**Kick-off: portable propane gas grill with folding cart stand**

Campers and families with a small patio want to grill standing up, then take the grill away in the car. Most portable grills need a table, and most cart grills don't fit in a boot. We want one product for both uses, in the middle of the price range, at 30,000 a year.

**In use**
- At least 1,400 cm² of cooking surface, 750 to 950 mm above the ground, in two separately controlled zones of at least 1.5 kW each.
- A working surface on each side. Each carries 50 N and the cooking surface carries 50 N of food, all at once, without tipping.
- Floor space no more than 1,250 x 600 mm.
- The lid stays open by itself. The cook can read the heat inside with the lid shut.
- At least 0.25 l of fat is caught and can be emptied without moving the grill.
- Grips used while cooking stay below 60 °C. The grill lives outdoors and gets rained on.

**On the move**
- Folded, no more than 1,250 x 600 x 500 mm, and no more than 25 kg.
- One adult sets it up and folds it without tools. It locks upright by itself, and the release needs no more than 50 N.
- Folded, it rolls over lawn and gravel, can be carried flat and stands on its end. It must not fall open, and nothing inside may come loose.

**Gas**
- Disposable propane cylinders with the CGA 600 connection (1 inch-20 UNEF), used upright. Appliance pressure is 2.74 kPa.
- Every grill is leak-tested on the line.

**The maker**
A general metal and plastics factory that builds outdoor appliances. It can't weld or braze gas-tight joints. The tooling budget is tight, so pieces should serve left and right, or top and bottom, wherever they can.

# The design

**What the brief comes down to**

The grill weighs about 21 kg, or 206 N. With 50 N on each shelf and 50 N of food, the wheels and feet carry about 356 N. It also has to survive four other states: being lifted open, carried flat, wheeled, and stood on end.

**Getting from 840 mm high to a car boot**

1. **A scissor cart.** A fixed cart fails at once: it is at least 750 mm high and, with its shelves, well over 600 mm long, and only one side of the folded size may exceed 600 mm. Four separately hinged legs would pack, but one person would have to hold up to 25 kg while setting four locks. A scissor opens with one lift and needs one lock. Its legs stand at 52° and fold through 51°.

2. **Flat-oval tube, 40 x 20 x 1.5 mm, S235.** It is deep in the plane of bending and thin across, so two pairs of legs and the beams nest side by side. The worst foot load comes with the right shelf and the food loaded: (306 x 261 + 50 x 562) / 601 = 180 N, or 90 N a leg. At the crossing that gives 90 N x 340 mm = 31 N m. On about 1,200 mm³ of section, less the pivot hole, this is 25 MPa.

3. **One sprung latch at the sliding pin.** The top of the wheel frame runs on rollers in a slotted track under the bowl. Moments about the crossing give the thrust on the latch: (0.474 x 165 + 0.434 x 340) / 211 = 1.07 times the weight, about 380 N. A loose locking pin would need a free hand during the lift. The latch drops behind a roller by itself. Its nose is an arc about its own pivot, so the thrust can't lift it. With the bowl at 280 °C its grip reaches an estimated 101 °C. It is used only for folding, so a warning printed on the right shelf, beside the grip, must say to let the grill cool first. The model doesn't have it yet.

4. **Clips and a strap for travel.** Two nylon clips snap over the bar between the beams and keep the legs folded. They should let go at 50 to 70 N, against up to 38 N from the legs; both are estimates. That is only 50 / 38 = 1.3 times the legs' pull, which a jolt can exceed, so a hook-and-loop strap is closed round the bar and the axle channel as well. With 25 x 60 mm of overlap at an estimated 7 N/cm² it holds 105 N, and its two strands 210 N. It stays on the bar, rolled up while the grill stands, and adds a move to setting up.

**Standing on end**

5. **The left shelf swings up 53°.** A fixed left shelf would reach 562 mm from the middle and the folded wheels only 422 mm, so the wheels would hang 140 mm clear of the ground. At 53° the shelf's handle comes within 2 mm of the wheels' level and becomes the second foot, 310 mm from them. At 90° it would stand too far back to reach the ground. Rubber detents hold it up.

6. **The right shelf is fixed.** Its handle is where the user lifts, with a foot on the bridge between the foot legs.

7. **The lid holds the grates down.** Six fins end 1.5 mm above them, while the notched seats are 10 mm deep, so the grates can't climb out.

**Fire, fat and heat**

8. **Die-cast bowl and lid, A380, 3 mm walls.** A pressed steel bowl would need separate feet, hinge brackets, vent hoods and burner posts. The casting includes them all, with twenty screw bosses and posts. Stops on the hinge brackets hold the open lid at 83°. At 92.6° it would lean out over the back and make the grill about 625 mm deep, 25 mm too much; at 83° it is 308 mm behind the middle + 287 mm in front = 595 mm. Shut, the lid's weight is an estimated 194 mm in front of the hinge and 66 mm above it, so open it is 66 sin 83° - 194 cos 83° = 42 mm behind it.

9. **Two looped burners.** A straight tube would leave about 120 mm of grate on either side without flame. Each loop has 67 pairs of 1.6 mm ports: 1,750 W / (134 x 2.01 mm²) = 6.5 W/mm². The ports point sideways, out of the falling fat. A sheet bracket carries the flame from one burner to the other.

10. **Hooded vents and a central drain.** Air enters through upright mouths with a roof and a sill. Fat runs to a 40 mm drain above a pan that slides out to the left.

11. **A gas line without welds.** The manifold is a drilled aluminium bar. The valves seal on O-rings, the end threads with compound and the hoses with flares. The regulator hangs under the right shelf, its axis 153 mm outside the lid's rim, so the cylinder is upright and away from the fire.

12. **Handles kept off the castings.** The bowl may reach 210 °C. Mica pads and PPS supports carry the handles, and the screw heads sit on posts with 30 mm of free shank behind them. Even so, the lower handle's hottest spot is estimated at 134 °C, and at 192 °C if the bowl reaches 280 °C. Nylon is good to 140 °C, so both handles are PPS too, dearer and more brittle but good to about 200 °C. The 8 °C to spare must be confirmed with the bowl at 280 °C. The supports sit between handle and bowl and run hotter still: their temperature must be worked out, and above 200 °C they need thicker mica or another material.

**Making 30,000 a year**

- *Bowl, lid, bezel:* die-cast, then painted. Needs even walls, draft and cored bosses.
- *Grates:* sand-cast iron, enamelled. They are symmetrical about the parting, so one pattern serves both sides.
- *Beams and wheel frame:* sawn, drilled, welded and powder-coated.
- *Foot legs, shelf handles, burners:* bent tube. Most holes are kept clear of the bends; the burner ports on the bends are drilled afterwards.
- *Lugs, track, latch, brackets, heat shield:* blanked and bent, one thickness each.
- *Drip pan:* drawn in one stroke, so it has sloping walls and large radii.
- *Shelves, foot bridge, wheels, handles, knobs, control panel:* injection-moulded shells that open to one side, or part at the middle. Both shelves share one panel, and two mirrored caps serve all four corners. The right panel is then to be printed with the latch's warning.
- *Bought:* valves with igniters, regulator, hoses, thermometer, strap, mica, bumpers, tube plugs, pins and screws.

**Order of assembly**

1. Weld and coat the two beams and the wheel frame; slip the strap onto the bar, screw the bar between the beams and plug the tubes.
2. Fit pan rails, burners and cross-light bracket to the bowl.
3. Build manifold, valves, panel, knobs and shield as one unit. Slide its jets into the burners and screw it on.
4. Add the lower handle and the hose union; screw the bowl to the frame.
5. Press the detents into the loose left caps; build and fit both shelves, with the regulator under the right one.
6. Fit the track with its latch, spring and rollers.
7. Join foot legs, bridge, wheel frame and wheels; bolt them to the lugs and push in the slider pin.
8. Connect the hoses; test for leaks and ignition.
9. Lay in the grates, pin on the lid, snap on its latch and slide in the pan.

**Check against the brief**

| Target | Verdict |
|---|---|
| Cooking surface 1,400 cm² | Met: about 1,610 (bar lengths x 20 mm pitch) |
| Height 750 to 950 mm | Met: 840 |
| Two zones, 1.5 kW each | Met by rating: 1.75 each |
| Floor 1,250 x 600 mm | Met as drawn: at most 1,124 x 540 with the lid shut, and about 595 deep with it open. Whether the tolerances of hinge and stop fit in the last 5 mm must be worked out |
| Folded 1,250 x 600 x 500 mm | Met: about 1,096 x 520 x 452 |
| Mass 25 kg | Met: about 21 |
| Shelf and food loads | Tipping met: 50 N x 301 mm = 15 N m, against 206 N x 261 mm = 54 N m. Strength of the whole grill to be tested |
| Lid stays open | Met in still air: at 83° its weight is about 42 mm behind the hinge. Missed in a wind of about 7 m/s from behind |
| Heat readable | Met: dial in the lid |
| Fat 0.25 l, emptied in place | Met: about 0.3 |
| Grips below 60 °C | Missed at the knobs: their rings reach an estimated 92 with the bowl at 280. Lid grip estimated at 45, to be tested |
| Rain | Steel is coated, plated or stainless; to be tested |
| One adult, no tools, locks itself | Met for tools and locking; effort to be tested |
| Release 50 N | To be tested; estimated 20 unloaded, 40 to 45 under full weight |
| Lawn and gravel | 203 mm wheels; to be tested |
| Stays shut, carried flat, stands on end, nothing loose | To be tested |
| CGA 600, upright, 2.74 kPa | Met |
| Leak test, no gas-tight welds | Met: every grill is tested, and the joints made here are threads, O-rings and flares |
| Shared pieces | Met, except the mirrored caps |
| Middle price, tight tooling budget | Not costed: pieces, tools and assembly must be priced at 30,000 a year |

**Weak spots still open**

- The first 10 mm of the lift takes an estimated 215 to 230 N, because the clips must let go. If that is too much for one adult, the clips must be made softer and the strap left to hold the legs.
- The handles' spring washers bear on plastic, which creeps. The clamping force left after hot use must be worked out; if it is too low, metal sleeves must carry it.
- Only its weight holds the lid open: 28 N x 42 mm = 1.2 N m, or about 2.5 N at its grip. On a lid of about 0.57 x 0.38 m, 1.2 / (0.57 x 0.38 x 0.19) = 29 Pa shuts it, a wind of about 7 m/s. The hinges need friction or a stay, which must be tested in wind. The open lid's grip also stands over the back of the grates, so its heat must be measured there too.
- Nothing presses the drip pan against its stop, and it comes out in two moves: left, then down. When the grill stands on its left end, the pan's weight pulls it that way, and only the 2 mm humps on the rails' sprung ends hold it, against 0.6 mm of play. Their hold must be tested.

**Knobs that get too hot**

This change is not in the model below yet, and it holds up the release for safety. The temperatures are estimates and need measuring on the first sample.

- With the bowl at 280 °C the knob rings reach about 92 °C. The knobs must be better insulated from the bowl, and this hot case worked out again, with their rims below 60 °C.

design.py (build123d, millimetres) builds the pieces and their assembly, and ends with product, the parts list, where each made piece names the folder of its shop programs. Its other words: bodies: what moves as one, the first standing still; joins: how the copies of a body hold; joints: a tree, each at 0 in the pose drawn; after: joints that move first; holds_by: the pair that keeps a setting, or hand, or load; stops: copies that meet at the end of a range; loops: pins that close a linkage; springs: their two ends; cables: drawn only; order: each copy with the way it comes from, and how far; show: about six seconds of the product at work; comes_out: pulls right out; along: threaded on before the wire is fixed; bends: pressed aside as the other moves; carries: the load of its use; yearly: how many are made in a year; spec: the ratings, loads, sizes and flows of such a product; turn: leaves its place by turning. Part 1 of 3:

FILE: design.py
"""Portable two-burner propane grill on a folding scissor cart."""
from functools import cache
from math import acos, asin, atan2, cos, degrees, dist, hypot, pi, radians, sin, sqrt, tan

from build123d import *


CUT, COMMON = Mode.SUBTRACT, Mode.INTERSECT
UP, DOWN, LEFT, RIGHT, FRONT, BACK = (0, 0, 1), (0, 0, -1), (-1, 0, 0), (1, 0, 0), (0, -1, 0), (0, 1, 0)
SIDES = (-1, 1)
WALL, CAST_WALL, SHEET, THICK_SHEET = 2.5, 3, 2, 3
PILOT, BIG_PILOT, CLEAR, BIG_CLEAR, BOLT_HOLE, PIN_HOLE = 3.3, 5, 5, 6.8, 8.4, 6.3
CORED_PILOT, BIG_CORED_PILOT = 3.8, 5.7  # in aluminium, at the mouth

# Cart
TUBE_W, TUBE_H, TUBE_WALL = 20, 40, 1.5
BEAM_HALF, BEAM_Y, BEAM_Z = 360, 137, 691
BAR_X, BAR_D, BAR_PILOT = -320, 20, 5.5  # screwed between the beams
STRAP_W, STRAP_ROLL = 25, 36  # for travel it is closed round the handle bar and the axle channel
WHEEL_R, WHEEL_W, WHEEL_Y, RIM_R, AXLE_D, AXLE_HALF = 101.5, 44, 205, 78, 12, 229
HUB_IN, HUB_OUT, SPOKES, TREADS = 26, 14, 6, 40
RIM_BEAD = 1.2  # keeps the tyre on
LEG_ANGLE, FOLD, UPPER_ARM, WHEEL_ARM, LEG_TOP = 52, 51, 268, 424, 289
FOOT_LEG_Y, WHEEL_LEG_Y = 114.5, 86
SLEEVE_D, SLEEVE_WALL, SLEEVE_HOLE, PIVOT_SLEEVE, CROSSING_SLEEVE = 12, 1.8, 12.3, 21, 49  # the bolts clamp sleeves, on which the legs turn
FLARE_AT, FLARE_R, FLARE, FLARE_RUN = 370, 130, 20, 118
COVER_HOLES, BRIDGE_SCREWS, BRIDGE_SEAT = (323, 348), (13, 47), 4
SPIGOT_LENGTH, SPIGOT_HALF, SPIGOT_UNDER = 20, 5, -16.5  # the feet plug into the legs
CROSS_TUBE_AT, SLIDER_AT = 262, (284, 33)  # along and above the wheel legs
CHANNEL_HALF, CHANNEL_W, AXLE_DEPTH = 178, 46, 20
CLIP_Y, CLIP_HALF, CLIP_SCREW_AT, CLIP_SCREW_Y, CLIP_WALL, CLIP_MOUTH = 45, 23, 19, 8, 1.5, 11
CLIP_ROOT, CLIP_TAPER = 2.5, 26  # the base is thicker, and the arms thin down from it
BUMPER_AT, BUMPER_D, BUMPER_H, BUMPER_SEAT = 14, 20, 12.7, 3  # folded, the beams lie on two rubber bumpers
COS, SIN = cos(radians(LEG_ANGLE)), sin(radians(LEG_ANGLE))
CROSS_Z = WHEEL_R + WHEEL_ARM * SIN
AXLE_X, PIVOT_X, PIVOT_Z = -WHEEL_ARM * COS, -UPPER_ARM * COS, CROSS_Z + UPPER_ARM * SIN
CHANNEL_AT = AXLE_DEPTH - WHEEL_ARM
BEAM_IN, BEAM_TOP = BEAM_Y - TUBE_W / 2, BEAM_Z + TUBE_H / 2

SLIDER_X, SLIDER_Z = SLIDER_AT[0] * COS - SLIDER_AT[1] * SIN, CROSS_Z + SLIDER_AT[0] * SIN + SLIDER_AT[1] * COS
FOLDED_X, FOLDED_Z = PIVOT_X + UPPER_ARM * cos(radians(LEG_ANGLE - FOLD)), PIVOT_Z - UPPER_ARM * sin(radians(LEG_ANGLE - FOLD))
FOLDED_RISE = asin((SLIDER_Z - FOLDED_Z) / hypot(*SLIDER_AT))
FOLDED_TILT = degrees(FOLDED_RISE - atan2(SLIDER_AT[1], SLIDER_AT[0]))
OVERTRAVEL = 1.2  # the roller runs past the pawl's nose, so that the pawl can drop
SLOT_START, SLOT_END = SLIDER_X - OVERTRAVEL, FOLDED_X + hypot(*SLIDER_AT) * cos(FOLDED_RISE) + 3
TRACK_ENDS, TRACK_HALF, TRACK_TOP, TRACK_DEPTH = (117, 403), 20, 714, 50
TRACK_BOWL_SCREWS, TRACK_SHELF_SCREWS = (135, -PIVOT_X), (358, 392)
ROLLER_D, ROLLER_W, ROLLER_FLANGE, ROLLER_BORE, ROLLER_PLAY = 12, 2.5, (17, 1.2), 8.2, 0.25  # one in each slot
LATCH_ROLLER_D, PAWL_HALF = 18, TRACK_HALF - SHEET - 0.5
CLEVIS_HALF = TRACK_HALF + ROLLER_FLANGE[1] + 2 * ROLLER_PLAY + THICK_SHEET
PAWL_X, PAWL_Z, PAWL_TOP, PAWL_LIFT, NOSE_ANGLES = 218, 698, 709.5, 14, (8.5, 22)  # the nose spans these degrees below the pivot
LEVER_X, LEVER_W, LEVER_TOP, GRIP_Z = 257, 22, 741, 727
SPRING_FROM, SPRING_TO, SPRING_D, SPRING_WIRE = (200.6, 0, 714), (LEVER_X - 0.5, 0, 722.5), 9, 1.2

# Shelves, measured outward and upward from the pivot
SHELF_X, SHELF_SCREW_AT, SHELF_TOP, LEDGE_TOP, SHELF_PLAY = 245, 90, 39, 23, 0.6
SHELF_SWING = 53  # its handle then stands level with the folded wheels
STOP_TOP, STOP_UNDER, STOP_BACK, STOP_WALL = -22.5, -35, -28, 3
STOP_TIES = [[(-13, -24), (-9, -24), (0, -4), (-4, -4)], [(-4.5, -34), (0.3, -34), (49.8, 21), (45, 21)]]  # ribs from the stop to the pivot and to the ledge
DETENT_R, DETENT_D, DETENT_LENGTH, DETENT_BITE = 41.5, 14, 21, 2.5  # a rubber nose that passes the beam's flank, and sits under or over it
DETENT_X, DETENT_Z = DETENT_R * cos(radians(SHELF_SWING / 2)), -DETENT_R * sin(radians(SHELF_SWING / 2))
CAP_BAND = [(32, 40, 12), (314, 40, 17.5), (314, 4, 17.5), (63, 4, 8), (10, -37, 8), (-43, -37, 7), (-45, -22, 9)]
CAP_SKIRT = [(5, -29, 4), (215, -29, 6), (250, 15, 4), (35, 15, 4)]
CAP_FACE_R, CAP_FACE_AT, SKIRT_SET = 2300, (-60, 175.5), 5
CAP_EDGE = [(33, 149), (35, 134), (308, 111)]
CAP_NOSE_Z = -26
HOOKS, LEDGE_SCREWS, LEDGE_SCREW_Y, LEDGE_UNDER = (97, 161), (70, 205), 104, 20.3
PANEL_RIM, PANEL_APRON, PANEL_CENTRE, PANEL_ENDS = 24, 11.5, -470, (54, 240)
GRAB_D, GRAB_WALL, GRAB_X, GRAB_Z, GRAB_R, GRAB_ANGLE, GRAB_RUN = 30, 1.2, 302, 21.85, 660, 7, 45
GRAB_SCREW = (292.5, 118, -1)
REGULATOR_AT, REGULATOR_SCREW_Y, REGULATOR_POST, BRACKET_SHEET = (194, 47, 0), 23, (24, 23), 1.5

# Lid and bowl, measured from the bowl's parting
RIM_Z, RIM_X, RIM_FRONT, RIM_BACK, LIP_TOP = 837, 286, -204, 178, 8
PLAN = [(0, -204), (80, -198), (150, -184), (215, -161), (257, -136), (278, -98), (286, -20), (281, 75), (269, 131), (242, 160), (190, 171), (105, 176), (0, 178)]
DOME = [  # height, half length, front, back, roundness
    (-12, 282, -200, 173, 0), (11, 277, -195, 169, 0), (38, 270, -187, 165, 0), (64, 260, -172, 160, 0), (86, 246, -154, 154, 0),
    (105, 224, -133, 148, 0), (120, 189, -109, 140, 0.03), (132.5, 139, -79, 125, 0.15), (141, 86, -42, 95, 0.5),
    (145.5, 42, -10, 60, 0.85), (146.8, 16, 13, 39, 1)]
PANEL_BORDER = [(0, -7), (50, -6), (96, -3.2), (116, 0), (126, 6), (133, 17), (141, 32), (149, 48), (155, 64), (158, 77), (159, 85)]  # x, degrees forward
PANEL_SINK = 5
BELLY = [(-22, 277, -195, 169, 0.35, 1.1), (-86, 224, -147, 137, 0.75, 0.75), (-92, 212, -137, 127, 0.95, 0.35), (-109, 60, -45, 45, 1, 0)]  # the last two: lift and inset of the inner face
HINGE_X, HINGE_Y, HINGE_Z, HOOD_BACK, LID_OPEN = 132, 188, 9, 197, 83
GAUGE_AT, GAUGE_TILT, GAUGE_D, GAUGE_SEAT = (0, -42, 132), 10, 53, 6
BEZEL = [(0, -39, 150), (40, -34, 6), (49, 0, 70), (40, 34, 6), (0, 39, 150)]
PAD_X, PAD_Y, PAD_SCREW_Z, PAD_DRAFT, HANDLE_Y, HANDLE_GAP = 127, -193, 14, 1.5, -205, 1.2
HEAT_BREAK = 3  # mica between the castings and the handle supports
HANDLE_POST, POST_HALF, POST_RIB = 15, 6, 1.6  # the screws seat on posts in the handle's legs, away from the castings' heat
HANDLE = [(0, -295, 600), (116, -277, 9), (141, -228, 40), (145, HANDLE_Y, 5), (111, HANDLE_Y, 5), (99, -252, 12), (0, -264, 600)]
NECK_HALF, NECK_Y, NECK_Z, NECK_R, NECK_LUG = 27, -277, 11.5, 8, 2.6
LATCH_WALL, LATCH_RIB, LATCH_SWING, LATCH_GRIP, LATCH_PLAY, LATCH_HOOK = 1.6, (3, -5), 90, 0.15, 0.3, 30  # the hook reaches so many degrees past centre
FOOT_Y, FOOT_Z = 95, BEAM_TOP - RIM_Z
DRAIN_D = 40
BURNER_X, BURNER_Z, BURNER_D, BURNER_WALL, BURNER_MOUTH, BURNER_R = 54, -67, 16, 1, -180, 40
LOUVRE_EAVE = -41
LOUVRES = [  # mouth, the way out, half width, sill: the side vents and the burners' entries
    *[((s * 230, -10), (s, 0, 0), 56, -58) for s in SIDES], *[((s * BURNER_X, -141), FRONT, 14.5, -78) for s in SIDES]]
GRID_Z, GRID_H, GRID_PITCH, GRID_FIRST, GRID_INNER = -2, 10, 20, -173, 4
GRID_BARS = [94, 178, 224, 247, 260, 264, 266, 267, 267, 266, 265, 263, 261, 258, 253, 244, 215]  # outer end of each bar, from the middle of the grill
GRID_RIBS = [(36, -190, 165), (196, -155, 157)]
GRID_RIB_W, GRID_PLAY, LEDGE_W, SEAT_FROM_END = 8, 1.5, 5, 6.5
BURNER_RUNS, BURNER_FLAT, BURNER_EYE, AIR_AT, AIR_D = (220, 56, 105, 68), 20, 10, 13, 11
SHUTTER_R, SHUTTER_SHEET, SHUTTER_LENGTH, SHUTTER_WRAP, SHUTTER_WINDOW = 7.9, 0.5, 22, 340, 86
PORT_D, PORTS = 1.6, range(66, 595, 8)  # from the mouth to the pinched end; the row is unbroken, so the flame runs round
CROSS_LIGHT_Y, CROSS_LIGHT_SCREW_X, THIN_SHEET = 26, 25, 0.8
PAN_Z, PAN_HALF, PAN_DEPTH, PAN_SHEET, PAN_TAB, PAN_LIP = -112, (70, 72), 30, 0.6, (38, 36), 10
RAIL_SCREW, RAIL_Y, RAIL_W, RAIL_RAMP, RAIL_RISE, RAIL_LEAD, PAN_LIFT = (22, 77.5), 67, 10, 35, 3.8, 14, 0.6
UNION_AT, UNION_SCREW_X, UNION_SCREW_YS, UNION_TOP = (272, 146, -83), 263.5, (55, 90), -46
BURNER_SCREW = (BURNER_X + BURNER_R + BURNER_RUNS[1] - BURNER_RUNS[3] + BURNER_EYE, BURNER_MOUTH + BURNER_RUNS[0] - BURNER_RUNS[2] - BURNER_R)

# Controls: x across, y up from the knobs, z forward from the heat shield
SHIELD_Y, SHIELD_EAR, FASCIA_FRONT, FASCIA_BACK, FASCIA_R = -186, (97, -1, -20), 51, -34, 404
FASCIA = [(0, -62, 400), (113, -47, 16), (121, -4, 120), (112, 35, 16), (0, 47, 400)]
FASCIA_FACE = [(0, -56, 340), (95, -42, 11), (102, -4, 110), (94, 29.5, 11), (0, 41, 340)]
SHIELD_SCREWS, SHIELD_FOOT = [(-93, -12), (93, -12), (0, 17)], (22, -34, -40)
KNOB_SEAT, KNOB_Z, KNOB_D, KNOB_H, KNOB_TURN, VALVE_SCREW_X = 41, 45.5, 46, 27, 160, 12
MANIFOLD_AT, MANIFOLD_H, MANIFOLD_W, MANIFOLD_HALF, GALLERY_D, FLANGE_SCREW_Z = (0, -26, 22), 20, 25, 72, 9, 8.5
ELBOW_X, ELBOW_TILT, ELBOW_REACH, SEAL_DEPTH = 82, 20, 51, 1.15


def chain(turns):
    """A closed wire through corners (one point) and arcs (three points)."""
    edges = []
    for turn, following in zip(turns, turns[1:] + turns[:1]):
        edges += [Edge.make_three_point_arc(*turn)] if len(turn) > 1 else []
        edges.append(Edge.make_line(turn[-1], following[0]))
    return Wire(edges)


def outline(corners, inset=0):
    """A polygon (x, y, corner radius), moved inward by inset."""
    points = [Vector(c[0], c[1]) for c in corners]
    sense = 1 if sum(a.cross(b).Z for a, b in zip(points, points[1:] + points[:1])) > 0 else -1
    turns = []
    for corner, before, point, after in zip(corners, points[-1:] + points, points, points[1:] + points[:1]):
        into, out = (point - before).normalized(), (after - point).normalized()
        point += Vector(UP).cross(into + out) * (sense * inset / (1 + into.dot(out)))
        if len(corner) < 3 or not corner[2]:
            turns.append([point])
            continue
        radius = max(corner[2] - inset * (1 if into.cross(out).Z * sense > 0 else -1), 0.4)
        half = radians(into.get_angle(out)) / 2
        crown = point + (out - into).normalized() * (radius / cos(half) - radius)
        turns.append([point - into * (radius * tan(half)), crown, point + out * (radius * tan(half))])
    return chain(turns)


def whole(half, axis=0):
    """A half outline with its mirror image in the coordinate named by axis."""
    return half + [(*(-v if i == axis else v for i, v in enumerate(c)),) for c in reversed(half) if c[axis]]


def oblong(x0, x1, y0, y1, radius=0):
    return [(x0, y0, radius), (x1, y0, radius), (x1, y1, radius), (x0, y1, radius)]


def prism(corners, start, end, draft=0, inset=0, plane=Plane.XY):
    """An outline extruded from start to end; draft narrows it on the way."""
    first = Pos(0, 0, start) * outline(corners, inset)
    if not draft:
        return plane * Solid.extrude(Face(first), (0, 0, end - start))
    last = Pos(0, 0, end) * outline(corners, inset + abs(end - start) * tan(radians(draft)))
    return plane * Solid.make_loft([first, last], ruled=True)


def pin(d, start, end, draft=0):
    """A round of diameter d at start; draft narrows it toward end."""
    way = Vector(end) - Vector(start)
    plane = Plane(start, z_dir=way)
    if not draft:
        return Solid.make_cylinder(d / 2, way.length, plane)
    return Solid.make_cone(d / 2, d / 2 - way.length * tan(radians(draft)), way.length, plane)


def column(d, x, y, start, end, draft=0):
    return pin(d, (x, y, start), (x, y, end), draft)


def turned(corners, centre=(0, 0)):
    """A section (radius, z, corner radius) revolved about an upright axis."""
    return Pos(*centre) * Solid.revolve(Plane.XZ * Face(outline(corners)), 360, Axis.Z)


def around(shape, count):
    return [shape.rotate(Axis.Z, 360 * k / count) for k in range(count)]


def facing(origin, z_dir, x_dir=None):
    return Plane(origin=origin, x_dir=x_dir, z_dir=z_dir).location


# Sheet metal: bends with an inner radius of one thickness
K_FACTOR = 0.38
ALLOWANCE = pi / 2 * (1 + K_FACTOR)


def bend_line(edge, t):
    """Where a flange is bent whose outer face stands at edge."""
    return edge - (2 - ALLOWANCE / 2) * t


def unfolded(edge, height, t):
    """Where a point at some height on that flange lies in the flat."""
    return edge + height - (4 - ALLOWANCE) * t


def both_flanges(x0, x1, edge, t):
    y = bend_line(edge, t)
    return [((x0, y), (x1, y), 90), ((x1, -y), (x0, -y), 90)]


def folded(flat, t, bends):
    """The flat extruded and bent; each flange lies left of its line."""
    piece = Solid.extrude(flat.face(), (0, 0, t))
    for start, end, angle in bends:
        half, length, frame = ALLOWANCE * t * abs(angle) / 180, dist(start, end), Plane(start, Vector(end) - Vector(start), UP).location
        parts = (frame.inverse() * piece - prism(oblong(0, length, -half, half), 0, t)).solids()
        flange, rest = parts.sort_by_distance((length / 2, half + 0.1, t / 2))
        axis = Axis((0, -half, 2 * t if angle > 0 else -t), RIGHT if angle > 0 else LEFT)
        bend = Solid.revolve(Plane.XZ.offset(half) * Face(outline(oblong(0, length, 0, t))), abs(angle), axis)
        piece = frame * rest.fuse(bend, flange.translate((0, -2 * half, 0)).rotate(axis, abs(angle))).solid()
    return Part([piece])


def holes(d, *places):
    with Locations(*places):
        Circle(d / 2, mode=CUT)


# ---------------------------------------------------------------- cart frame
def oval_tube(start, end):
    with BuildPart() as tube:
        with BuildSketch(Plane.YZ.offset(start)):
            SlotOverall(TUBE_H, TUBE_W, rotation=90)
            offset(amount=-TUBE_WALL, mode=CUT)
        extrude(amount=end - start)
    return tube.part


BEAM_HOLES = [  # place, side (-1 is the inner), diameter, depth; screw heads pass one wall and bear on the other
    *[(x, -1, BOLT_HOLE, TUBE_W + 4) for x in (-SHELF_X, SHELF_X)],
    *[(x, side, d, depth) for x, side in ((BAR_X, 1), (SHELF_X + SHELF_SCREW_AT, -1)) for d, depth in ((BIG_CLEAR, TUBE_W + 4), (13, 7))]]


def make_beam():
    with BuildPart() as beam:
        add(oval_tube(-BEAM_HALF, BEAM_HALF))
        add([pin(d, (x, side * TUBE_W, 0), (x, side * (TUBE_W / 2 - depth), 0)) for x, side, d, depth in BEAM_HOLES], mode=CUT)
    return beam.part


def make_handle_bar():
    with BuildPart() as bar:
        with BuildSketch(Plane.XZ):
            Circle(BAR_D / 2)
        extrude(amount=BEAM_IN, both=True)
        add([pin(BAR_PILOT, (0, side * BEAM_IN, 0), (0, side * (BEAM_IN - 18), 0)) for side in SIDES], mode=CUT)
    return bar.part


def tab_blank(height, below, half, radius):
    """A plate on the beam's inner face, with a tab on top that carries a foot of the bowl."""
    with BuildSketch() as flat:
        add(Face(outline(whole([(half, -below, radius), (half, unfolded(height, 44, SHEET), 8)]))))
        holes(8, (0, unfolded(height, BEAM_IN - FOOT_Y, SHEET)))  # takes up the scatter of welding
    line = bend_line(height, SHEET)
    return flat.sketch, [((-half, line), (half, line), 90)]


def pivot_lug_blank():
    plate, bends = tab_blank(BEAM_TOP - PIVOT_Z, 25, 25, 24.5)
    with BuildSketch() as flat:
        add(plate)
        holes(BOLT_HOLE, (0, 0))
    return flat.sketch, SHEET, bends


def foot_tab_blank():
    plate, bends = tab_blank(TUBE_H / 2, 6, 25, 3)
    return plate, SHEET, bends


def make_pivot_lug():
    return folded(*pivot_lug_blank())


def make_foot_tab():
    return folded(*foot_tab_blank())


# ---------------------------------------------------------------- legs
def flare(run, out=0):
    """A point beside the splayed end of the rear foot leg: along it and outward of its middle."""
    c, s = cos(radians(FLARE)), sin(radians(FLARE))
    return FLARE_AT + (FLARE_R - out) * s + run * c, FOOT_LEG_Y + FLARE_R - (FLARE_R - out) * c + run * s


FLARE_OUT = Vector(-sin(radians(FLARE)), cos(radians(FLARE)))
FOOT_LEG_HOLES = [  # diameter, mouth on the inner face, direction, depth
    *[(SLEEVE_HOLE, Vector(u, -TUBE_W / 2), Vector(BACK), TUBE_W + 5) for u in (-UPPER_ARM, 0)],
    *[(4, Vector(u, -TUBE_W / 2), Vector(BACK), 6) for u in COVER_HOLES],
    *[(BIG_PILOT, Vector(flare(run, -TUBE_W / 2)) - Vector(0, FOOT_LEG_Y), FLARE_OUT, 6) for run in BRIDGE_SCREWS]]


def make_foot_leg():
    with BuildPart() as leg:
        with BuildLine():
            Line((-LEG_TOP, 0), (FLARE_AT, 0))
            bend = JernArc((FLARE_AT, 0), RIGHT, FLARE_R, FLARE)
            PolarLine(bend @ 1, FLARE_RUN, FLARE)
        with BuildSketch(Plane.YZ.offset(-LEG_TOP)):
            SlotOverall(TUBE_H, TUBE_W, rotation=90)
            offset(amount=-TUBE_WALL, mode=CUT)
        sweep()
        add([pin(d, mouth - way, mouth + way * depth) for d, mouth, way, depth in FOOT_LEG_HOLES], mode=CUT)
    return leg.part


BRIDGE_TOP, BRIDGE_UNDER = 21, -20
BRIDGE = whole([(430, 0, 500), (*flare(1, -10.2), 3), (*flare(FLARE_RUN + 0.3, -10.2), 1), (*flare(FLARE_RUN + 0.3, 12), 5),
                (*flare(185, 12), 5), (*flare(185, -31), 5), (*flare(62, -31), 16), (467, 0, 400)], 1)


def bridge_body(inset):
    frame = prism(BRIDGE, BRIDGE_UNDER - inset, BRIDGE_TOP - inset, 1, inset)
    grab = prism(whole([(522, 0, 600), flare(88, -22), flare(116, -22), (548, 0, 600)], 1), BRIDGE_UNDER - inset, BRIDGE_TOP - 2 - inset, 1, inset)
    return [body.fillet(5 - inset, body.edges().group_by(Axis.Z)[-1]) if inset < 2 else body for body in (frame, grab)]

def bridge_underside():
    """The room under the bridge's cross members, and the floor."""
    floor = [((CROSS_Z + n * COS) / SIN, n) for n in (-40, 40)]
    return [prism(whole([flare(-30, -18), flare(30, -18)], 1), -30, -12, 3),
            prism(whole([flare(20, -18), flare(FLARE_RUN - 4, -18), flare(FLARE_RUN + 6, -40), flare(200, -50)], 1), -30, -1, 3),
            prism(whole([(455, 0), flare(50, -20), flare(70, -20), (490, 0)], 1), -30, 7, 3),
            prism([*floor, (700, 40), (700, -40)], -300, 300, plane=Plane.XZ)]


def bridge_seats():
    """On the leg's inner face at each screw: x along the leg, y inward."""
    return [Plane((flare(run, -TUBE_W / 2)[0], side * flare(run, -TUBE_W / 2)[1]), (-side * FLARE_OUT.Y, FLARE_OUT.X), UP)
            for side in SIDES for run in BRIDGE_SCREWS]


def leg_ends():
    """At the lower end of each foot leg, with x along it."""
    x, y = flare(FLARE_RUN)
    return [Plane((x, side * y), (FLARE_OUT.Y, -side * FLARE_OUT.X), UP) for side in SIDES]


def spigot_rooms():
    """The hollow of each spigot and the room under it."""
    plan = oblong(-SPIGOT_LENGTH, 7, -SPIGOT_HALF, SPIGOT_HALF, 3)
    return [end * room for end in leg_ends() for room in (prism(plan, SPIGOT_UNDER - 1, 15.5, 0.5, 2.3), prism(plan, SPIGOT_UNDER, BRIDGE_UNDER - 1, -3, -0.5))]

def bridge_moulding():  # the foot handle is moulded on
    with BuildPart() as bridge:
        add(bridge_body(0))
        add(bridge_body(WALL), mode=CUT)
        add([seat * prism(oblong(-7.5, 7.5, -0.12, 2), BRIDGE_UNDER, 7, 0.5) for seat in bridge_seats()])
        add([seat * prism(oblong(-7.5, 7.5, 2, BRIDGE_SEAT + 0.12), BRIDGE_TOP - 2, -7, 0.5) for seat in bridge_seats()])
        bore = prism(oblong(-8.35, 8.35, -18.35, 18.35, 8.3), -30, 10, plane=Plane.YZ)
        add([end * (prism(oblong(-SPIGOT_LENGTH, 4, -SPIGOT_HALF, SPIGOT_HALF, 3), SPIGOT_UNDER, BRIDGE_TOP, 0.5) & bore) for end in leg_ends()])
        add(bridge_underside() + spigot_rooms(), mode=CUT)
    return bridge.part


def make_foot_bridge():
    with BuildPart() as bridge:
        add(bridge_moulding())
        add([seat * pin(BIG_CLEAR, (0, -1, 0), (0, BRIDGE_SEAT + 1, 0)) for seat in bridge_seats()], mode=CUT)
    return bridge.part


def make_wheel_leg():
    with BuildPart() as leg:
        add(oval_tube(CHANNEL_AT, LEG_TOP))
        add(pin(SLEEVE_HOLE, (0, -TUBE_W, 0), (0, TUBE_W, 0)), mode=CUT)
    return leg.part


CROSS_TUBE_HALF = WHEEL_LEG_Y - TUBE_W / 2


def make_cross_tube():
    with BuildPart() as tube:
        add(oval_tube(-CROSS_TUBE_HALF, CROSS_TUBE_HALF))
        add(pin(3, (0, 0, 0), (0, -TUBE_W, 0)), mode=CUT)  # weld vent
    return tube.part


def clevis_blank():
    half, x, rise = CLEVIS_HALF, SLIDER_AT[0] - CROSS_TUBE_AT, SLIDER_AT[1] - TUBE_W / 2
    ear = lambda height: unfolded(half, height, THICK_SHEET)
    with BuildSketch() as flat:
        add(Face(outline(whole([(-10, ear(14), 6), (x - 6, ear(rise + 10), 10), (x + 10, ear(rise + 10), 9.5), (x + 10, ear(rise - 9), 9.5), (12, ear(9), 2)], 1))))
        holes(BOLT_HOLE, *[(x, side * ear(rise)) for side in SIDES])
    return flat.sketch, THICK_SHEET, both_flanges(-10, 12, half, THICK_SHEET)


def make_clevis():
    return folded(*clevis_blank())


def axle_channel_blank():
    length, tab = CHANNEL_HALF - 6, CHANNEL_W / 2 - 6
    side, end = lambda h: unfolded(CHANNEL_W / 2, h, SHEET), lambda h: unfolded(CHANNEL_HALF, h, SHEET)
    with BuildSketch() as flat:
        add(Face(outline(whole(whole([(length, side(38), 4), (length, tab, 1.5), (end(36), tab, 8)], 1)))))
        holes(AXLE_D + 0.4, *[(s * end(AXLE_DEPTH), 0) for s in SIDES])
        holes(PILOT, *[(s * CLIP_Y + k * CLIP_SCREW_Y, side(CLIP_SCREW_AT)) for s in SIDES for k in SIDES], *[(s * BEAM_Y, side(BUMPER_AT)) for s in SIDES])
    x = bend_line(CHANNEL_HALF, SHEET)
    return flat.sketch, SHEET, [((x, tab), (x, -tab), 90), ((-x, -tab), (-x, tab), 90), *both_flanges(-length, length, CHANNEL_W / 2, SHEET)]


def make_axle_channel():
    return folded(*axle_channel_blank())


def sleeve(length):
    with BuildPart() as tube:
        with BuildSketch():
            Circle(SLEEVE_D / 2)
            Circle(SLEEVE_D / 2 - SLEEVE_WALL, mode=CUT)
        extrude(amount=length)
    return tube.part


def make_pivot_sleeve():
    return sleeve(PIVOT_SLEEVE)


def make_crossing_sleeve():
    return sleeve(CROSSING_SLEEVE)


WASHER_HALF = (FOOT_LEG_Y - WHEEL_LEG_Y - TUBE_W) / 2 - 0.2


def make_pivot_washer():
    with BuildPart() as washer:
        add(turned(whole([(6.2, 0), (6.3, WASHER_HALF), (9.3, WASHER_HALF), (9.5, 1.25, 0.6), (24.8, 1.25, 0.6), (25, WASHER_HALF), (27.8, WASHER_HALF, 0.8), (28, 0)], 1)))
    return washer.part


CLIP_JAW = Vector(BAR_X - FOLDED_X, BEAM_Z - FOLDED_Z).rotate(Axis.Z, -FOLDED_TILT) - Vector(CHANNEL_AT - CLIP_SCREW_AT, CHANNEL_W / 2)


def clip_slots():
    return [prism([(-2.3, side * 5.5), (2.3, side * 5.5), (2.6, side * (CLIP_HALF + 1)), (-2.6, side * (CLIP_HALF + 1))], -CLIP_ROOT - 1, 1, plane=Plane.XZ) for side in SIDES]


def make_tube_clip():  # two arms snap over the handle bar and keep the legs folded when the cart is tilted or carried
    y, r, barb, t = CLIP_JAW.Y, BAR_D / 2 + 0.4, CLIP_MOUTH / 2, CLIP_WALL
    arm = [(r + CLIP_ROOT, 0, 1.5 + t), (r + t, CLIP_TAPER), (r + t, y + 3.6, 4 + t), (barb + 1.4, y + 9.3, 1), (r + 1.2, y + 17.2), (r, y + 18),
           (barb - 0.5, y + 9.3, 2), (r, y + 3, 4), (r, CLIP_ROOT, 1.5)]
    section = [(CLIP_JAW.X + x, *rest) for x, *rest in whole(arm)]
    with BuildPart() as clip:
        add([prism(section, 0, side * CLIP_HALF, 0.5) for side in SIDES])
        add(clip_slots(), mode=CUT)
    return clip.part


def make_axle():
    with BuildPart() as axle:
        Cylinder(AXLE_D / 2, 2 * AXLE_HALF)
    return axle.part


def make_wheel():
    star = [(*tuple(Vector(x, y).rotate(Axis.Z, 360 * k / SPOKES))[:2], r) for k in range(SPOKES) for x, y, r in ((76.3, -4.8, 0), (76.3, 4.8, 0), (23.4, 13.5, 7))]
    with BuildPart() as half:
        add(prism(star, 0, 14, 1))
        add(prism(star, 1.4, 15, -1, 2.4), mode=CUT)
        add(turned([(RIM_R - 2.8, 0), (RIM_R + RIM_BEAD, 0), (RIM_R + RIM_BEAD, 0.9), (RIM_R, 1.3), (RIM_R - 0.2, 20), (RIM_R - 2.5, 20)]))
        add(turned([(19.5, 1), (22, 1), (21.8, 15), (19.8, 15)]))
        add(around(prism(oblong(8, 21, -1.1, 1.1), 1, 12, 1), SPOKES))
    with BuildPart() as wheel:
        add([half.part, half.part.mirror(Plane.XY)])
        for end in (HUB_OUT, -HUB_IN):
            add(column(20, 0, 0, 0, end, 0.5))
        for end in (HUB_OUT, -HUB_IN):
            add(column(AXLE_D + 0.4, 0, 0, 0, end, -0.5), mode=CUT)
    return wheel.part


def make_tyre():  # stretched over the rim and its bead
    half, bore = WHEEL_W / 2, RIM_R - 2
    tread = Plane((WHEEL_R - 1.8, 0, 0), BACK, (1, 0, 0.02))  # the grooves open toward the sides
    with BuildPart() as tyre:
        add(turned(whole([(bore, 0), (bore + 0.4, half, 3), (WHEEL_R - 0.4, half, 4), (WHEEL_R, 0)], 1)))
        groove = prism([(0, 1.5), (1.5, 1.5), (10, half + 1), (-0.6, half + 1)], 0, 5, plane=tread)
        add(around(groove, TREADS) + around(groove.mirror(Plane.XY).rotate(Axis.Z, 180 / TREADS), TREADS), mode=CUT)
    return tyre.part


# ---------------------------------------------------------------- cart lock
def track_blank():
    side = lambda z: unfolded(TRACK_HALF, TRACK_TOP - z, SHEET)
    lift, width = radians(PAWL_LIFT), side(TRACK_TOP - TRACK_DEPTH)
    stop = PAWL_X + (LEVER_X + SHEET - PAWL_X + (TRACK_TOP - PAWL_Z) * sin(lift)) / cos(lift)
    with BuildSketch() as flat:
        add(Face(outline(oblong(*TRACK_ENDS, -width, width, 5))))
        with Locations(*[((SLOT_START + SLOT_END) / 2, s * side(SLIDER_Z)) for s in SIDES]):
            SlotOverall(SLOT_END - SLOT_START + ROLLER_D, ROLLER_D + 0.4, mode=CUT)
        add(Face(outline(whole([(SPRING_FROM[0] - 0.6, 5.5, 1), (LEVER_X - 0.6, 5.5, 1), (LEVER_X - 0.6, LEVER_W / 2 + 1, 1), (stop, LEVER_W / 2 + 1, 1)], 1))), mode=CUT)
        holes(3, (SPRING_FROM[0] - 5.5, 0))
        holes(PIN_HOLE, *[(PAWL_X, s * side(PAWL_Z)) for s in SIDES])
        holes(BIG_CLEAR, *[(x, 0) for x in TRACK_BOWL_SCREWS])
        with Locations(*[(x, 0) for x in TRACK_SHELF_SCREWS]):
            SlotOverall(8, CLEAR, mode=CUT)
    return flat.sketch, SHEET, both_flanges(*TRACK_ENDS, TRACK_HALF, SHEET)


def make_track():
    return folded(*track_blank())


def cart_latch_blank():
    half, x0, x1 = PAWL_HALF, PAWL_X - 9, PAWL_X + 18
    cheek, lever = lambda z: unfolded(half, PAWL_TOP - z, SHEET), lambda z: unfolded(LEVER_X + SHEET, z - PAWL_TOP + SHEET, SHEET)
    reach = dist((PAWL_X, PAWL_Z), (SLIDER_X, SLIDER_Z)) - LATCH_ROLLER_D / 2 - 0.05  # the nose is an arc about the pivot, so the load can't lift it
    at = lambda r, angle, corner: (PAWL_X - r * cos(radians(angle)), cheek(PAWL_Z - r * sin(radians(angle))), corner)
    nose = [at(reach, NOSE_ANGLES[0], 1), at(reach / cos(radians(4.5)), sum(NOSE_ANGLES) / 2, reach), at(reach, NOSE_ANGLES[1], 1)]
    finger = [(SLIDER_X - 4, cheek(SLIDER_Z + LATCH_ROLLER_D / 2 + z), 1.5) for z in (4, 0.05)]  # lies on the roller and sets the nose's depth
    with BuildSketch() as flat:
        add(Face(outline(whole([(PAWL_X + 5, 5.5, 2), (x0, 5.5, 1.5), (x0, cheek(702), 2), *finger, *nose, (PAWL_X - 3, cheek(PAWL_Z - 8.8), 20), (x1, cheek(PAWL_Z - 3), 3),
                                (x1, LEVER_W / 2, 2), (lever(LEVER_TOP), LEVER_W / 2, 2)], 1))))
        holes(PIN_HOLE, *[(PAWL_X, s * cheek(PAWL_Z)) for s in SIDES])
        holes(3, (lever(SPRING_TO[2]), 0))
    x = bend_line(LEVER_X + SHEET, SHEET)
    return flat.sketch, SHEET, [((x, LEVER_W / 2), (x, -LEVER_W / 2), -90), *both_flanges(x0, x1, half, SHEET)]


def make_cart_latch():
    return folded(*cart_latch_blank())


def make_slider_roller():  # its flange lies between the track and the clevis, and guides them sideways
    with BuildPart() as roller:
        add([column(ROLLER_FLANGE[0], 0, 0, 0, ROLLER_FLANGE[1]), column(ROLLER_D, 0, 0, 0, -ROLLER_W)])
        add(column(ROLLER_BORE, 0, 0, -ROLLER_W, ROLLER_FLANGE[1]), mode=CUT)
    return roller.part


def make_latch_roller():
    with BuildPart() as roller:
        Cylinder(LATCH_ROLLER_D / 2, 2 * PAWL_HALF)
        Hole(ROLLER_BORE / 2)
    return roller.part


def make_latch_grip():
    with BuildPart() as grip:
        add(prism(oblong(-4, 4, -LEVER_W / 2 - 3, LEVER_W / 2 + 3, 2.5), 0, 23, 2.5))
        fillet(grip.edges().group_by(Axis.Z)[-1], 1.2)
        add([prism(oblong(-5.5, 5.5, y - 1.3, y + 1.3), 0, 20, 1.5) for y in (-7.5, -2.5, 2.5, 7.5)])
        add(prism(oblong(0.15 - SHEET / 2, SHEET / 2 - 0.15, 0.4 - LEVER_W / 2, LEVER_W / 2 - 0.4), 0, LEVER_TOP - GRIP_Z), mode=CUT)
    return grip.part


def make_latch_spring():  # coils and hooks are drawn as a plain tube
    with BuildPart() as spring:
        with BuildSketch():
            Circle(SPRING_D / 2)
            Circle(SPRING_D / 2 - SPRING_WIRE, mode=CUT)
        extrude(amount=dist(SPRING_FROM, SPRING_TO))
    return spring.part


# ---------------------------------------------------------------- shelves
def cap_face(inset):
    x, y = CAP_FACE_AT
    edge = [Vector(x + (CAP_FACE_R - inset) * sin(a), CAP_FACE_R - y - (CAP_FACE_R - inset) * cos(a), -60) for a in (-0.01, 0.08, 0.17)]
    wire = Wire([Edge.make_three_point_arc(*edge), *Wire.make_polygon([edge[2], (edge[2].X, 0, -60), (edge[0].X, 0, -60), edge[0]], close=False).edges()])
    return Solid.extrude(Face(wire), (0, 0, 120))


def cap_body(inset):
    band = (prism(CAP_BAND, 105, 180, 0.75, inset, Plane.XZ) & cap_face(inset)).solid()
    if not inset:
        band = band.fillet(3, min(band.faces(), key=lambda face: face.normal_at().Y).edges())
    return band + (prism(CAP_SKIRT, 105, 180, 0.75, inset, Plane.XZ) & cap_face(inset + SKIRT_SET))


def cap_inside():
    """The room that the cap leaves to the panel and the beam."""
    return [prism([(-80, -149), *[(x, -y) for x, y in CAP_EDGE], (350, -CAP_EDGE[-1][1]), (350, -60), (-80, -60)], -70, 70),
            prism(oblong(0, BEAM_HALF - SHELF_X + 12, -60, 22), 60, 148.5, 1, plane=Plane.XZ)]


def hook_face(x):
    return CAP_FACE_AT[1] - CAP_FACE_R + sqrt(CAP_FACE_R**2 - (x - CAP_FACE_AT[0]) ** 2) - SKIRT_SET


def hook_windows():
    return [prism(oblong(x - 11, x + 11, -24, -12, 3), hook_face(x) - 6, hook_face(x) + 8, 3, plane=Plane.XZ) for x in HOOKS]


def cap_slots():
    slot = lambda x, y: [(x - CLEAR / 2, -y - 3, 2.1), (x + CLEAR / 2, -y - 3, 2.1), (x + CLEAR / 2 + 0.3, -y + 14), (x - CLEAR / 2 - 0.3, -y + 14)]
    return [prism(slot(x, LEDGE_SCREW_Y), 19, 25) for x in LEDGE_SCREWS] + [prism(slot(*GRAB_SCREW[:2]), -2, 8)]


DETENT_TIP = BEAM_Y + TUBE_W / 2 - DETENT_BITE
DETENT_MOUTH = DETENT_TIP + DETENT_D / 2


def make_shelf_detent():
    r = DETENT_D / 2
    with BuildPart() as detent:
        add(turned([(0, r), (r, r, r - 0.05), (r, 0), (r - 0.15, r - DETENT_LENGTH), (0, r - DETENT_LENGTH)]))
    return detent.part


def make_front_cap():
    """The front cap of the right shelf, and the rear cap of the left one."""
    seat, (x, y, z) = BEAM_Y + TUBE_W / 2 + SHELF_PLAY, GRAB_SCREW
    under_beam = lambda z: (-(z * cos(radians(SHELF_SWING)) + TUBE_H / 2) / sin(radians(SHELF_SWING)), z)
    stop = [under_beam(STOP_UNDER), under_beam(STOP_TOP), (STOP_BACK + 4, STOP_TOP), (STOP_BACK, STOP_UNDER)]
    with BuildPart() as ribs:
        add([prism(oblong(x - 1.2, x + 1.2, 21.5, 45), 175, 105, 0.5, plane=Plane.XZ) for x in (48, 90, 130, 175, 220)])
        add([prism(oblong(x - 1.2, x + 1.2, -5, 45), 175, 105, 0.5, plane=Plane.XZ) for x in (248, 260, 272)])
        add(prism(oblong(220, 272, 20.8, 23.2), 175, 105, 0.5, plane=Plane.XZ))
        add(cap_inside(), mode=CUT)
        add(prism(oblong(44, 222, 19.65, 23.65), 177, 94, 0.5, plane=Plane.XZ))  # ledge: rests on the beam, carries the panel
        add([pin(12.6, (x, -seat, 0), (x, -175, 0), -0.5) for x in (0, SHELF_SCREW_AT)])
        add([prism(rib, 175, 149, 0.5, plane=Plane.XZ) for rib in (*STOP_TIES, [(0.7, 4), (2.7, 4), (8.3, 18), (6.3, 18)], oblong(SHELF_SCREW_AT - 1, SHELF_SCREW_AT + 1, 0, 21))])
        add(prism(stop, 177, 131, 0.5, -0.35, Plane.XZ))  # box that meets the beam when the shelf stands up
        add(prism(stop, 130, 177, 0.5, STOP_WALL, Plane.XZ), mode=CUT)
        socket = DETENT_D / 2 + 1.7
        add(prism([(DETENT_X + s * socket, -28) for s in SIDES] + [(DETENT_X - s * socket, DETENT_Z + socket, socket - 0.1) for s in SIDES], DETENT_MOUTH, 177, -0.5, plane=Plane.XZ))
        add(pin(DETENT_D - 0.3, (DETENT_X, -DETENT_MOUTH, DETENT_Z), (DETENT_X, -177, DETENT_Z), 0.5), mode=CUT)
        add(cap_body(WALL / 2) + prism(oblong(40, 230, 10, 30), 90, 110, plane=Plane.XZ), mode=COMMON)
    with BuildPart() as cap:
        add(cap_body(0))
        add(cap_body(WALL), mode=CUT)
        add(prism(oblong(x - 5.5, x + 5.5, z, GRAB_Z - GRAB_D / 2), y - 8, y + 5, plane=Plane.XZ))
        add(cap_inside(), mode=CUT)
        add(ribs.part)
        add([prism(oblong(x - 7, x + 7, -26.6, -15, 1), hook_face(x) - 1.5, hook_face(x) + 10.5, 1, plane=Plane.XZ) for x in HOOKS])
        add(hook_windows() + cap_slots(), mode=CUT)
        add([pin(5.4, (x, -seat, 0), (x, WALL + 0.3 - hook_face(x) - band, 0), 0.5) for x, band in ((0, SKIRT_SET), (SHELF_SCREW_AT, 0))], mode=CUT)
    return cap.part


def make_rear_cap():
    return make_front_cap().mirror(Plane.XZ)


def panel_body(inset):
    near, far = (x - PANEL_CENTRE for x in PANEL_ENDS)
    section = outline([(near - 2.4, 0), (near - 1, 27, 0 if inset else 4), (near + 7, 28, 1), (near + 11, 35, 2), (near + 38, SHELF_TOP, 60), (far - 0.8, SHELF_TOP, 12), (far + 1.2, 0)], inset)
    deck = Solid.revolve(Plane.XZ * Face(section), 40, Axis.Z).rotate(Axis.Z, -20).translate((PANEL_CENTRE, 0, 0))
    (_, (x0, y0), (x1, y1)) = CAP_EDGE
    return deck & prism(whole([(x0, y0 - 1), (x1, y1 - 1)], 1), PANEL_APRON - inset, 45, 1, inset)


def panel_room():
    """The room that the panel's aprons leave to the caps' ledges and to the track."""
    return [prism(room, PANEL_RIM, 0, -3) for room in (oblong(0, 224, 88, 200), oblong(0, 224, -200, -88), oblong(0, 64, -TRACK_HALF - 2, TRACK_HALF + 2))]


PANEL_POSTS = [*[(x, side * LEDGE_SCREW_Y, LEDGE_TOP) for x in LEDGE_SCREWS for side in SIDES],
               *[(x - SHELF_X, 0, TRACK_TOP - BEAM_Z) for x in TRACK_SHELF_SCREWS],
               *[(REGULATOR_AT[0] + sx * REGULATOR_POST[0], REGULATOR_AT[1] + sy * REGULATOR_POST[1], REGULATOR_AT[2]) for sx in SIDES for sy in SIDES]]


def make_shelf_panel():
    with BuildPart() as ribs:
        add([prism(oblong(x - 0.9, x + 0.9, -135, 135), SHELF_TOP, PANEL_RIM + 0.5, 0.5) for x in (92, 130, 170, 218)])
        add([prism(oblong(30, 250, y - 0.9, y + 0.9), SHELF_TOP, PANEL_RIM + 0.5, 0.5) for y in (-70, -24, 24, 70)])
        add([column(8.4, x, y, z, SHELF_TOP, -0.5) for x, y, z in PANEL_POSTS])
        add([column(PILOT + 0.25, x, y, z, SHELF_TOP, 0.5) for x, y, z in PANEL_POSTS], mode=CUT)
        add(panel_body(WALL / 2) + prism(oblong(65, 224, -110, 110), -5, PANEL_RIM), mode=COMMON)
    with BuildPart() as panel:
        add(panel_body(0))
        add([panel_body(WALL), *panel_room()], mode=CUT)
        add(ribs.part)
    return panel.part

def grab_path():
    with BuildLine() as path:
        bow = CenterArc((GRAB_X - GRAB_R, 0), GRAB_R, -GRAB_ANGLE, 2 * GRAB_ANGLE)
        PolarLine(bow @ 0, GRAB_RUN, -90 - GRAB_ANGLE)
        PolarLine(bow @ 1, GRAB_RUN, 90 + GRAB_ANGLE)
    return path.wire()


def make_shelf_handle():
    path = grab_path()
    with BuildPart() as handle:
        with BuildSketch(Plane(path @ 0, UP, path % 0)):
            Circle(GRAB_D / 2)
            Circle(GRAB_D / 2 - GRAB_WALL, mode=CUT)
        sweep(path=path)
        add([column(PILOT, GRAB_SCREW[0], side * GRAB_SCREW[1], 0, -GRAB_D) for side in SIDES], mode=CUT)
    return handle.part


def regulator_bracket_blank():
    half, length = REGULATOR_POST[0] + 10, REGULATOR_POST[1] + 8
    with BuildSketch() as flat:
        RectangleRounded(2 * length, 2 * unfolded(half, 10, BRACKET_SHEET), 3)
        holes(34, (0, 0))
        holes(CLEAR, *[(side * REGULATOR_SCREW_Y, 0) for side in SIDES], *[(sy * REGULATOR_POST[1], sx * REGULATOR_POST[0]) for sx in SIDES for sy in SIDES])
    return flat.sketch, BRACKET_SHEET, both_flanges(-length, length, half, BRACKET_SHEET)


def make_regulator_bracket():
    return folded(*regulator_bracket_blank())

# ---------------------------------------------------------------- lid and bowl
def ring(z, half, front, back, roundness=0):
    """The firebox's plan, stretched to these sizes and blended toward an ellipse."""
    unit = [Vector(x / RIM_X, (2 * y - RIM_FRONT - RIM_BACK) / (RIM_BACK - RIM_FRONT)) for x, y in PLAN]
    unit = [p * (1 - roundness) + p.normalized() * roundness for p in unit]
    points = [Vector(p.X * half, (front + back + p.Y * (back - front)) / 2, z) for p in unit]
    steps = [sum(map(dist, PLAN[:k], PLAN[1 : k + 1])) for k in range(len(PLAN))]
    ways = [(points[1].X / steps[1], 0, 0), (-points[-2].X / (steps[-1] - steps[-2]), 0, 0)]
    right = Edge.make_spline(points, ways, parameters=steps, scale=False)
    return Wire([right, right.mirror(Plane.YZ)])


def rim(z, inset):
    return ring(z, RIM_X - inset, RIM_FRONT + inset, RIM_BACK - inset)


@cache
def dome(inset):
    middle = (RIM_FRONT + RIM_BACK) / 2
    kx, ky, kz = 1 - inset / RIM_X, 1 - inset / (RIM_BACK - middle), 1 - inset / DOME[-1][0]
    return Solid.make_loft([ring(z * kz, x * kx, middle + (y0 - middle) * ky, middle + (y1 - middle) * ky, k) for z, x, y0, y1, k in DOME])


def sunk_panel(inset):
    """What the lid's centre panel takes from the dome: a bevelled border round a lowered face."""
    def border(depth, inward):
        rays = [Axis((x * (1 - 0.07 * inward), 0, -20), Vector(UP).rotate(Axis.X, a + inward * (3.3 - a / 25))) for x, a in PANEL_BORDER]
        right = [max((hit for hit, _ in dome(depth).find_intersection_points(ray)), key=ray.direction.dot) for ray in rays]
        return [Vector(-p.X, p.Y, p.Z) for p in right[:0:-1]] + right

    def closed(points):
        front = [Vector(p.X, RIM_FRONT - 20, p.Z) for p in (points[-1], points[0])]
        return Wire([Edge.make_spline(points, parameters=steps), *Wire.make_polygon([points[-1], *front, points[0]], close=False).edges()])

    high, low = border(inset - 1, 0), border(inset + PANEL_SINK + 1, 1)
    steps = [sum((a - b).length for a, b in zip(high[:k], high[1 : k + 1])) for k in range(len(high))]
    levels = [[Vector(p.X, p.Y, -30) for p in low], low, high, [Vector(p.X, p.Y, 170) for p in high]]
    return Solid.make_loft([closed(points) for points in levels], ruled=True) - dome(inset + PANEL_SINK)


GAUGE = Pos(*GAUGE_AT) * Rot(GAUGE_TILT, 0, 0)


def lid_body(inset):
    """The lid's outer form, or with a wall's inset the room in it."""
    steps = [(0, inset), (LIP_TOP, inset + 0.3)] if inset else [(1, 0), (LIP_TOP, 0.3), (LIP_TOP + CAST_WALL, 2.5)]
    with BuildPart() as body:
        add(dome(inset))
        add(sunk_panel(inset), mode=CUT)
        add(prism(whole(BEZEL), -inset, 14, -15, -0.5 - inset * 0.8, Plane(GAUGE)), mode=CUT)
        add(prism(oblong(-300, 300, -300, 300), -20, 5), mode=CUT)
        add(Solid.make_loft([rim(*step) for step in steps], ruled=True))
        add(prism(oblong(-HINGE_X, HINGE_X, 120, HOOD_BACK, 4), 1 - inset, 46 - inset, 2, inset))  # flue hood
        add([prism(oblong(x - 15, x + 15, PAD_Y + inset * 5 / 3, -140, 4), 1 - inset, 31 - inset, PAD_DRAFT, inset) for x in (-PAD_X, PAD_X)])
    return body.part


def hold_down(x, end, depth):
    """A fin that ends just over a rib of the grid and keeps it in its seats when the grill stands on end."""
    out, toe = end / abs(end), GRID_Z + GRID_H / 2 + GRID_PLAY
    side = prism([(end - 13 * out, toe), (end - 5 * out, toe), (end + 15 * out, toe + 20), (end + 15 * out, 80), (end - 15 * out, 80)], x - 5, x + 5, plane=Plane.YZ)
    return side & prism(oblong(x - 1.4, x + 1.4, end - 20, end + 20), toe, 80, -1) & dome(depth + CAST_WALL / 2)


def lid_casting():
    (inner, front, _), (outer, *ends) = GRID_RIBS
    fins = [hold_down(s * x, y, depth) for s in SIDES for x, y, depth in ((inner, front, PANEL_SINK), *[(outer, y, 0) for y in ends])]
    return lid_body(0) - lid_body(CAST_WALL) + fins


def make_lid():
    with BuildPart() as lid:
        add(lid_casting())
        add(GAUGE * column(10.5, 0, 0, 5, -10), mode=CUT)
        add([pin(PIN_HOLE, (s * (HINGE_X + 2), HINGE_Y, HINGE_Z), (s * (HINGE_X - 6), HINGE_Y, HINGE_Z)) for s in SIDES], mode=CUT)
        add([pin(5, (s * PAD_X, PAD_Y - 1, PAD_SCREW_Z), (s * PAD_X, PAD_Y + 14, PAD_SCREW_Z)) for s in SIDES], mode=CUT)  # M5
    return lid.part


@cache
def bowl_body(inset):
    lip = [rim(LIP_TOP + inset, 5.8 + inset * 0.8), rim(0, 5.5 + inset)]
    belly = [ring(z + inset * lift, x - inset * k, y0 + inset * k, y1 - inset * k) for z, x, y0, y1, lift, k in BELLY]
    return Solid.make_loft(lip + belly, ruled=True)


def bowl_pads(inset):
    return [prism(oblong(x - 15, x + 15, PAD_Y + inset * 5 / 3, -150, 4), inset * 4, inset - 31, PAD_DRAFT, inset) for x in (-PAD_X, PAD_X)]


def louvres():
    """For each opening its hood, the room under that, and its upright mouth. The roof sheds fat back to the wall, and the sill keeps it in."""
    roof = lambda thick: Plane((0, 0, LOUVRE_EAVE + thick), z_dir=(0.25, 0.04, 1))
    for at, way, half, sill in LOUVRES:
        place, top, lean = Plane(at, way, UP), LOUVRE_EAVE + 12, (sill + 100) * tan(radians(1))
        hood = prism(oblong(-1.6, 60, -half - 1.6, half + 1.6, 3), top, -100, -1).split(roof(CAST_WALL), Keep.BOTTOM)
        room = prism(oblong(0, 50, -half, half, 2), -100, top, 1).split(roof(0), Keep.BOTTOM)
        mouth = prism(oblong(-8, lean, 3.5 - half, half - 3.5), sill - 6, 1, -1, -0.05).split(Plane((0, 0, sill), z_dir=(-0.4, 0, 1)), Keep.TOP)
        yield place * hood, place * room, place * mouth


def grid_seat(x, y):
    """A notched rib that takes the end of a grid's inner rib and holds it both ways."""
    notch = GRID_RIB_W / 2 + GRID_PLAY
    return prism(oblong(x - notch - 4, x + notch + 4, y - 1.5, y + 1.5), GRID_Z + GRID_H / 2, -60, -1) - prism(oblong(x - notch, x + notch, y - 4, y + 4), GRID_Z - GRID_H / 2, 10, -2)


def track_ribs():
    """They lead the track's load from its bosses to the right feet."""
    (near, x), low = TRACK_BOWL_SCREWS, TRACK_TOP - RIM_Z + 2
    side = prism(whole([(22, low), (FOOT_Y, low + 18), (FOOT_Y, -88)]), x - 5, x + 5, plane=Plane.YZ)
    return [side & prism(oblong(x - 1.6, x + 1.6, -FOOT_Y, FOOT_Y), low, -88, -1), prism(oblong(near, x, -1.6, 1.6), low, -88, -1)]


def pan_guide(side):
    """Two ribs with sloping ends: one keeps the pan's flange down on its rail, the other guides its edge."""
    def rib(y, z, x):
        levels = ((z, x, 1.4), (-90, x + 20, 1.8))
        return Solid.make_loft([Pos(0, side * y, z) * outline(oblong(-x, x, -half, half)) for z, x, half in levels], ruled=True)

    return [rib(RAIL_Y, PAN_Z + PAN_SHEET + PAN_LIFT, PAN_HALF[0] - 12), rib(PAN_HALF[1] + 2, PAN_Z, PAN_HALF[0] + 22)]


def bowl_foot(sx, sy):
    top = [(144, 99, 1), (197.5, 99, 2), (197.5, 78, 1), (202.5, 78, 1), (202.5, 104, 6), (144, 104, 1)]
    sole = [(160, 100, 1), (198.5, 100, 2), (198.5, 88, 1), (201.5, 88, 1), (201.5, 103, 5), (160, 103, 1)]
    return Solid.make_loft([Pos(0, 0, z) * outline([(sx * x, sy * y, r) for x, y, r in level]) for z, level in ((-78, top), (FOOT_Z, sole))], ruled=True)


def hinge_bracket():
    x = HINGE_X + 1
    arm = prism([(x, 150), (x + 5, 150), (x + 5, HINGE_Y + 24, 4), (x - 18, HINGE_Y + 24), (x - 18, HINGE_Y + 19), (x, HINGE_Y + 19, 1.5)], 0, -36, 1.5)
    ear = prism([(HINGE_Y - 9, 0), (HINGE_Y + 9, 0), (HINGE_Y + 8, HINGE_Z + 8, 7.5), (HINGE_Y - 8, HINGE_Z + 8, 7.5)], x - 1, x + 6, plane=Plane.YZ)
    # the open lid's hood lies flat on this stop, whose slope and height set LID_OPEN
    stop = prism([(HINGE_Y + 17, 0), (HINGE_Y + 26, 0), (HINGE_Y + 26, 4.27), (HINGE_Y + 17, 2.84)], x - 19, x + 1, plane=Plane.YZ)
    return arm + (ear & prism(oblong(x, x + 5, 150, 220), 0, 20, 1.5)) + (stop & prism(oblong(x - 18, x, HINGE_Y + 19, HINGE_Y + 24), 0, 6, 1.5))


BIG_BOSSES = [*[(sx * PIVOT_X, sy * FOOT_Y, FOOT_Z) for sx in SIDES for sy in SIDES], *[(x, 0, TRACK_TOP - RIM_Z) for x in TRACK_BOWL_SCREWS]]
RAIL_BOSSES = [(sx * RAIL_SCREW[0], sy * RAIL_SCREW[1], PAN_Z) for sx in SIDES for sy in SIDES]
